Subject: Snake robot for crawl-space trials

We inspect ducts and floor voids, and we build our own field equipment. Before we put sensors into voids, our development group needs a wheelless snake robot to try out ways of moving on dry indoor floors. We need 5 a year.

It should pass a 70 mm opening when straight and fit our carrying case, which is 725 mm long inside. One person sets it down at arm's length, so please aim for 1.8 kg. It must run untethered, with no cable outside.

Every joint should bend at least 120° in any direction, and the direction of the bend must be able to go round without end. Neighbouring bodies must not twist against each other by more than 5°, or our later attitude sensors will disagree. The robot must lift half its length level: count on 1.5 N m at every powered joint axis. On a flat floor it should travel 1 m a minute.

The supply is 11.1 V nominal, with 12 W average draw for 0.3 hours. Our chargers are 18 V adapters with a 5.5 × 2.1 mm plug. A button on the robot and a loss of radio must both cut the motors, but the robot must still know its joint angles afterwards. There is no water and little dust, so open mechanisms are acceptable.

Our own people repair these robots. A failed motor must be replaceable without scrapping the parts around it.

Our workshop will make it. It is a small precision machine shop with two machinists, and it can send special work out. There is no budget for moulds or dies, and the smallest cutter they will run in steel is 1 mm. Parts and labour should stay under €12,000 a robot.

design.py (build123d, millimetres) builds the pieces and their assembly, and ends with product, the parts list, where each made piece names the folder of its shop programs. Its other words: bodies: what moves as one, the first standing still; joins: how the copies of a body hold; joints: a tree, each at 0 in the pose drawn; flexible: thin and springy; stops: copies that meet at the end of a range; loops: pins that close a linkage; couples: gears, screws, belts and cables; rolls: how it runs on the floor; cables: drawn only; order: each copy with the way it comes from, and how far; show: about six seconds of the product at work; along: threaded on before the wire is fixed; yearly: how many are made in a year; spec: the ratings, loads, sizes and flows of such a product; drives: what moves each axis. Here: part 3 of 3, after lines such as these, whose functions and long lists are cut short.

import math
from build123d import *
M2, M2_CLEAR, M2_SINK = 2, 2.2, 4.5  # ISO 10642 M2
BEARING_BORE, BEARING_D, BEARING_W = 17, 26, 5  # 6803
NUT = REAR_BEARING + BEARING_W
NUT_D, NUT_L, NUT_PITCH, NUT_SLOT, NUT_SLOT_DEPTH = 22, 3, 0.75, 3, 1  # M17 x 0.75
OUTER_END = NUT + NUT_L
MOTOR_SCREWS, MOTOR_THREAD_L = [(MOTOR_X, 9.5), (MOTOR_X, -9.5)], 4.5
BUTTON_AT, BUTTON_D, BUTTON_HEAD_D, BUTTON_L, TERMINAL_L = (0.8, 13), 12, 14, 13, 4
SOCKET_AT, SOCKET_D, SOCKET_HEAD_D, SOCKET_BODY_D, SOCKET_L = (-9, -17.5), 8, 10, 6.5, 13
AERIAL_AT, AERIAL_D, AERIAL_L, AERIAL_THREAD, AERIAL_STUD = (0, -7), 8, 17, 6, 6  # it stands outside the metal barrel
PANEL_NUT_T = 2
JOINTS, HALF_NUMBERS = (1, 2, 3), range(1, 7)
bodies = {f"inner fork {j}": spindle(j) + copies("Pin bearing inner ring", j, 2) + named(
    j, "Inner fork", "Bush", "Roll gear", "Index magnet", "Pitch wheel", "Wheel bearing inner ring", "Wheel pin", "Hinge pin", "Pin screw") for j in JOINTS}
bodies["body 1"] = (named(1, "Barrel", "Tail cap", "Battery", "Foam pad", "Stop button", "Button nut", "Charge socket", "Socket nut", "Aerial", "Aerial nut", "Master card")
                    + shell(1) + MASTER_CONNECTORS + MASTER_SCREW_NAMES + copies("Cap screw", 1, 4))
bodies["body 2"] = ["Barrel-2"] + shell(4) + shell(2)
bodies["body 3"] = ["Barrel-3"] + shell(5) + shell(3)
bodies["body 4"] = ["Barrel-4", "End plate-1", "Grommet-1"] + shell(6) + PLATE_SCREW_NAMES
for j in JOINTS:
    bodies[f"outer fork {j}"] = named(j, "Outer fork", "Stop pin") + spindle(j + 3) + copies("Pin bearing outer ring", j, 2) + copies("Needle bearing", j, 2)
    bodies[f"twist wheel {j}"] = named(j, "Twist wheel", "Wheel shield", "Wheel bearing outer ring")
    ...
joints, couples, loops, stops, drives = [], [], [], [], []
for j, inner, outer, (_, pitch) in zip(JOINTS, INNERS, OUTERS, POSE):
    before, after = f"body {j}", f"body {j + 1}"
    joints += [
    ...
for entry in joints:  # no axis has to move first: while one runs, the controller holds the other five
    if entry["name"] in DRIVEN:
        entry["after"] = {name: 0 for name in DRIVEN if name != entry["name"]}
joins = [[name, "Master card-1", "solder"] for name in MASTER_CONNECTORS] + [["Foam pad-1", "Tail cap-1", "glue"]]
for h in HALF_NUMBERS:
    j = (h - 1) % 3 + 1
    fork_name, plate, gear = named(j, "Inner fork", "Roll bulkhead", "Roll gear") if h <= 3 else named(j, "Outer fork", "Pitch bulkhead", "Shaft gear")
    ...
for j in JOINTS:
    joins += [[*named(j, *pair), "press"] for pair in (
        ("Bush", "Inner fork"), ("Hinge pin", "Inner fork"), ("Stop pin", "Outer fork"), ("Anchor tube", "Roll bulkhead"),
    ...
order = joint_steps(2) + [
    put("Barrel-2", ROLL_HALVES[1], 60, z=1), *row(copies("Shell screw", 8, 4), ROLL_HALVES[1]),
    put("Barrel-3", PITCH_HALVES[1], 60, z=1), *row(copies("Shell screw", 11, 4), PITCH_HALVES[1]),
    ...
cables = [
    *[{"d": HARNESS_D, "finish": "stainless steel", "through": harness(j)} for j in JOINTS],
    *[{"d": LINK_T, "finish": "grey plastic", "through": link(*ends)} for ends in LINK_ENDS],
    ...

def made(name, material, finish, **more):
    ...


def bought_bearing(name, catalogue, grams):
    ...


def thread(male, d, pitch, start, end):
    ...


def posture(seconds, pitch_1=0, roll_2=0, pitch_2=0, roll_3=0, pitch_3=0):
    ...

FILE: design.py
LOWERING = [
    (-9, 0, -0.6, 4.3, -11.3), (-18, 0, -2.5, 7.4, -21.8), (-27, 0, -5.8, 9.6, -31.3), (-36, 0, -10.9, 3.8, -37.6),
    (-45, 0, -18.3, -7.5, -41.6), (-53, 0, -27.5, -19.6, -43), (-60, 0, -38.1, -32.4, -40.5), (-68, 1.9, -51, -44.9, -34.4),
    (-75, 8.2, -58, -51.5, -31.5), (-83, 18.8, -62, -56.9, -28.9), (-90, 29.5, -63, -60.5, -26)]
show = [posture(3), *(posture(0.35, *angles) for angles in LOWERING)]

GEARMOTOR = "brushless flat gear motor 22 mm, 12 V, with Hall sensors and three-stage planetary head 231:1 for 1.2 N m, 1.5 N m briefly"
HARD_STEEL = "case-hardening steel 16MnCr5"
SPINDLE_THREAD = [thread(True, BEARING_BORE, NUT_PITCH, [0, 0, NUT], [0, 0, OUTER_END])]
product = {
    "name": "Snake robot with torsion-free joints",
    "yearly": 5,  # a research prototype
    "pieces": {
        **made("Cone", "aluminium 6061-T6", "aluminium"),
        **made("Barrel", "aluminium 6061-T6", "aluminium"),
        **made("Roll bulkhead", "aluminium 6061-T6", "aluminium"),
        **made("Pitch bulkhead", "aluminium 6061-T6", "aluminium"),
        **made("Gear plate", "aluminium 6061-T6", "aluminium"),
        **made("Inner fork", "aluminium 7075-T6", "aluminium", threads=SPINDLE_THREAD),
        **made("Outer fork", "aluminium 7075-T6", "aluminium", threads=SPINDLE_THREAD),
        **made("Bearing spacer", "aluminium 6061-T6", "aluminium"),
        **made("Inner spacer", "aluminium 6061-T6", "aluminium"),
        **made("Ring nut", "stainless steel 303", "stainless steel", threads=[thread(False, BEARING_BORE, NUT_PITCH, [0, 0, 0], [0, 0, NUT_L])]),
        **made("Bush", "acetal (POM)", "white plastic"),
        **made("Anchor tube", HARD_STEEL, "brass"),
        **made("Twist sleeve", HARD_STEEL, "steel"),
        **made("Sleeve pinion", HARD_STEEL, "brass"),
        **made("Pitch shaft", HARD_STEEL, "steel"),
        **made("Twist wheel", HARD_STEEL, "brass"),
        **made("Wheel shield", "brass C260", "brass"),
        **made("Pitch wheel", HARD_STEEL, "steel"),
        **made("Wheel pin", "alloy steel 42CrMo4", "steel"),
        **made("Hinge pin", "alloy steel 42CrMo4", "steel"),
        **made("Roll gear", HARD_STEEL, "steel"),
        **made("Shaft gear", HARD_STEEL, "steel"),
        **made("Sleeve gear", HARD_STEEL, "steel"),
        **made("Motor pinion", HARD_STEEL, "steel"),
        **made("Twist pinion", HARD_STEEL, "steel"),
        **made("Card cradle", "PA12", "black plastic"),
        **made("Tail cap", "PA12", "black plastic"),
        **made("End plate", "aluminium 5052-H32", "aluminium"),
        **made("Drive card", "FR4", "green plastic"),
        **made("Master card", "FR4", "green plastic"),
        **made("Shaft bush", "phosphor bronze", "bronze"),
        "Gearmotor": {"bought": GEARMOTOR, "finish": "blackened steel", "grams": 85,
                      "threads": [thread(False, M2, 0.4, [0, y, 0], [0, y, MOTOR_THREAD_L]) for _, y in MOTOR_SCREWS]},
        "Gearmotor shaft": {"bought": GEARMOTOR, "finish": "steel", "grams": 2},
        "Roll bearing outer ring": {"bought": "BEARING 6803", "grams": 5},
        "Roll bearing inner ring": {"bought": "BEARING 6803", "grams": 2.5},
        **bought_bearing("Pin bearing", "flanged ball bearing F688ZZ 8 x 16 x 5, static rating 710 N", 4.5),
        **bought_bearing("Wheel bearing", "ball bearing 6705 25 x 32 x 4", 7),
        **bought_bearing("Plate bearing", "ball bearing MR104 4 x 10 x 3", 1),
        **bought_bearing("Pinion bearing", "ball bearing MR126 6 x 12 x 3", 1.3),
        **bought_bearing("Shaft bearing", "ball bearing 6700 10 x 15 x 3", 1.4),
        "Needle bearing": {"bought": "drawn cup needle bearing HK1010 10 x 14 x 10", "finish": "steel", "grams": 4.1},
        "Thrust shim": {"bought": "shim washer DIN 988 10 x 16 x 0.5", "finish": "steel", "grams": 0.5},
        "Shim": {"bought": "shim washer DIN 988 7 x 13 x 0.3", "finish": "steel", "grams": 0.2},
        "Shaft circlip": {"bought": "circlip DIN 471 7 x 0.8", "finish": "blackened steel", "grams": 0.2, "flexible": True},
        "Guide pin": {"bought": "ISO2338 3x24"},
        "Key pin": {"bought": "ISO2338 2x5"},
        "Stop pin": {"bought": "ISO2338 4x8"},
        "Shaft liner": {"bought": "PTFE tube 4 x 3", "finish": "white plastic", "material": "PTFE", "grams": 0.8},
        "Anchor liner": {"bought": "PTFE tube 7 x 6", "finish": "white plastic", "material": "PTFE", "grams": 1.2},
        "Grommet": {"bought": "oval rubber grommet 14 x 6 for 2 mm sheet", "finish": "black rubber", "material": "rubber", "grams": 0.2},
        "Cable tie": {"bought": "nylon cable tie 2.5 mm", "finish": "white plastic", "material": "PA6", "grams": 0.1},
        "Index magnet": {"bought": "MAGNET 2x2"},
        "Hall switch": {"bought": "Hall switch in a 3 mm barrel, 3.3 V, 3 mT, with three leads", "finish": "black plastic", "grams": 0.3},
        "Battery": {"bought": "lithium-ion pack 3S, 10440 cells, 11.1 V 350 mAh 3.5 A, with protection, balancing and thermistor",
                    "finish": "blue plastic", "grams": 32},
        "Foam pad": {"bought": "self-adhesive foam pad 14 x 1.5", "finish": "black rubber", "material": "foam", "grams": 0.05},
        "Stop button": {"bought": "flat latching push switch 12 mm, 3 A 30 V DC", "finish": "red plastic", "grams": 5,
                        "threads": [thread(True, BUTTON_D, 0.75, [0, 0, 0], [0, 0, -8])]},
        "Button nut": {"bought": "panel nut M12 x 0.75", "finish": "chrome", "grams": 1, "threads": [thread(False, BUTTON_D, 0.75, [0, 0, 0], [0, 0, PANEL_NUT_T])]},
        "Charge socket": {"bought": "JACK 5.5x2.1"},
        "Socket nut": {"bought": "panel nut M8 x 1", "finish": "chrome", "grams": 0.6, "threads": [thread(False, SOCKET_D, 1, [0, 0, 0], [0, 0, PANEL_NUT_T])]},
        "Aerial": {"bought": "panel stub aerial 2.4 GHz with MHF4 lead", "finish": "black plastic", "grams": 2.5,
                   "threads": [thread(True, AERIAL_THREAD, 0.75, [0, 0, 0], [0, 0, -AERIAL_STUD])]},
        "Aerial nut": {"bought": "panel nut M6 x 0.75", "finish": "chrome", "grams": 0.4, "threads": [thread(False, AERIAL_THREAD, 0.75, [0, 0, 0], [0, 0, PANEL_NUT_T])]},
        "Bus connector": {"bought": "JST EH 5-way header with its keyed plug, 3 A", "finish": "white plastic", "grams": 0.5},
        "Battery connector": {"bought": "JST EH 3-way header with its keyed plug, 3 A", "finish": "white plastic", "grams": 0.3},
        "Button connector": {"bought": "JST EH 2-way header with its keyed plug, 3 A", "finish": "white plastic", "grams": 0.2},
        "Charge connector": {"bought": "JST SH 2-way header with its keyed plug, 1 A", "finish": "white plastic", "grams": 0.1},
        "Motor connector": {"bought": "JST SH 8-way side-entry header with its keyed plug, 1 A", "finish": "white plastic", "grams": 0.2},
        "Hall connector": {"bought": "JST SH 3-way header with its keyed plug, 1 A", "finish": "white plastic", "grams": 0.1},
        "Nose screw": {"bought": "ISO10642 M2x8", "finish": "stainless steel"},
        "Shell screw": {"bought": "ISO10642 M2x5", "finish": "stainless steel"},
        "Cap screw": {"bought": "countersunk thread-forming screw for plastics 2 x 6", "finish": "stainless steel", "grams": 0.15,
                      "threads": [thread(True, M2, -0.9, [0, 0, -1.3], [0, 0, -6])]},
        "Motor screw": {"bought": "ISO10642 M2x8", "finish": "stainless steel"},
        "Pin screw": {"bought": "ISO10642 M3x18", "finish": "stainless steel"},
        "Cradle screw": {"bought": "ISO4762 M2x8", "finish": "stainless steel"},
        "Card screw": {"bought": "TAPPING 2.2x6.5"},
    },
    "bodies": bodies, "joins": joins, "joints": joints, "couples": couples, "loops": loops, "stops": stops, "drives": drives, "cables": cables, "order": order,
    "show": show,
    "rolls": {"along": [1, 0, 0], "wheels": [["roll 1", "Barrel-1"]], "driven_by": "roll 1"},  # Barrel-4 is the second wheel, and all six motors drive
    "spec": {"grams": 1800,
             "volts": 11.1, "watts": 12, "run_hours": 0.3,
             "loads": [{"joint": f"{axis} {j}", "newton_metres": 1.5} for axis in ("roll", "pitch") for j in JOINTS]},  # half the robot, held level
}
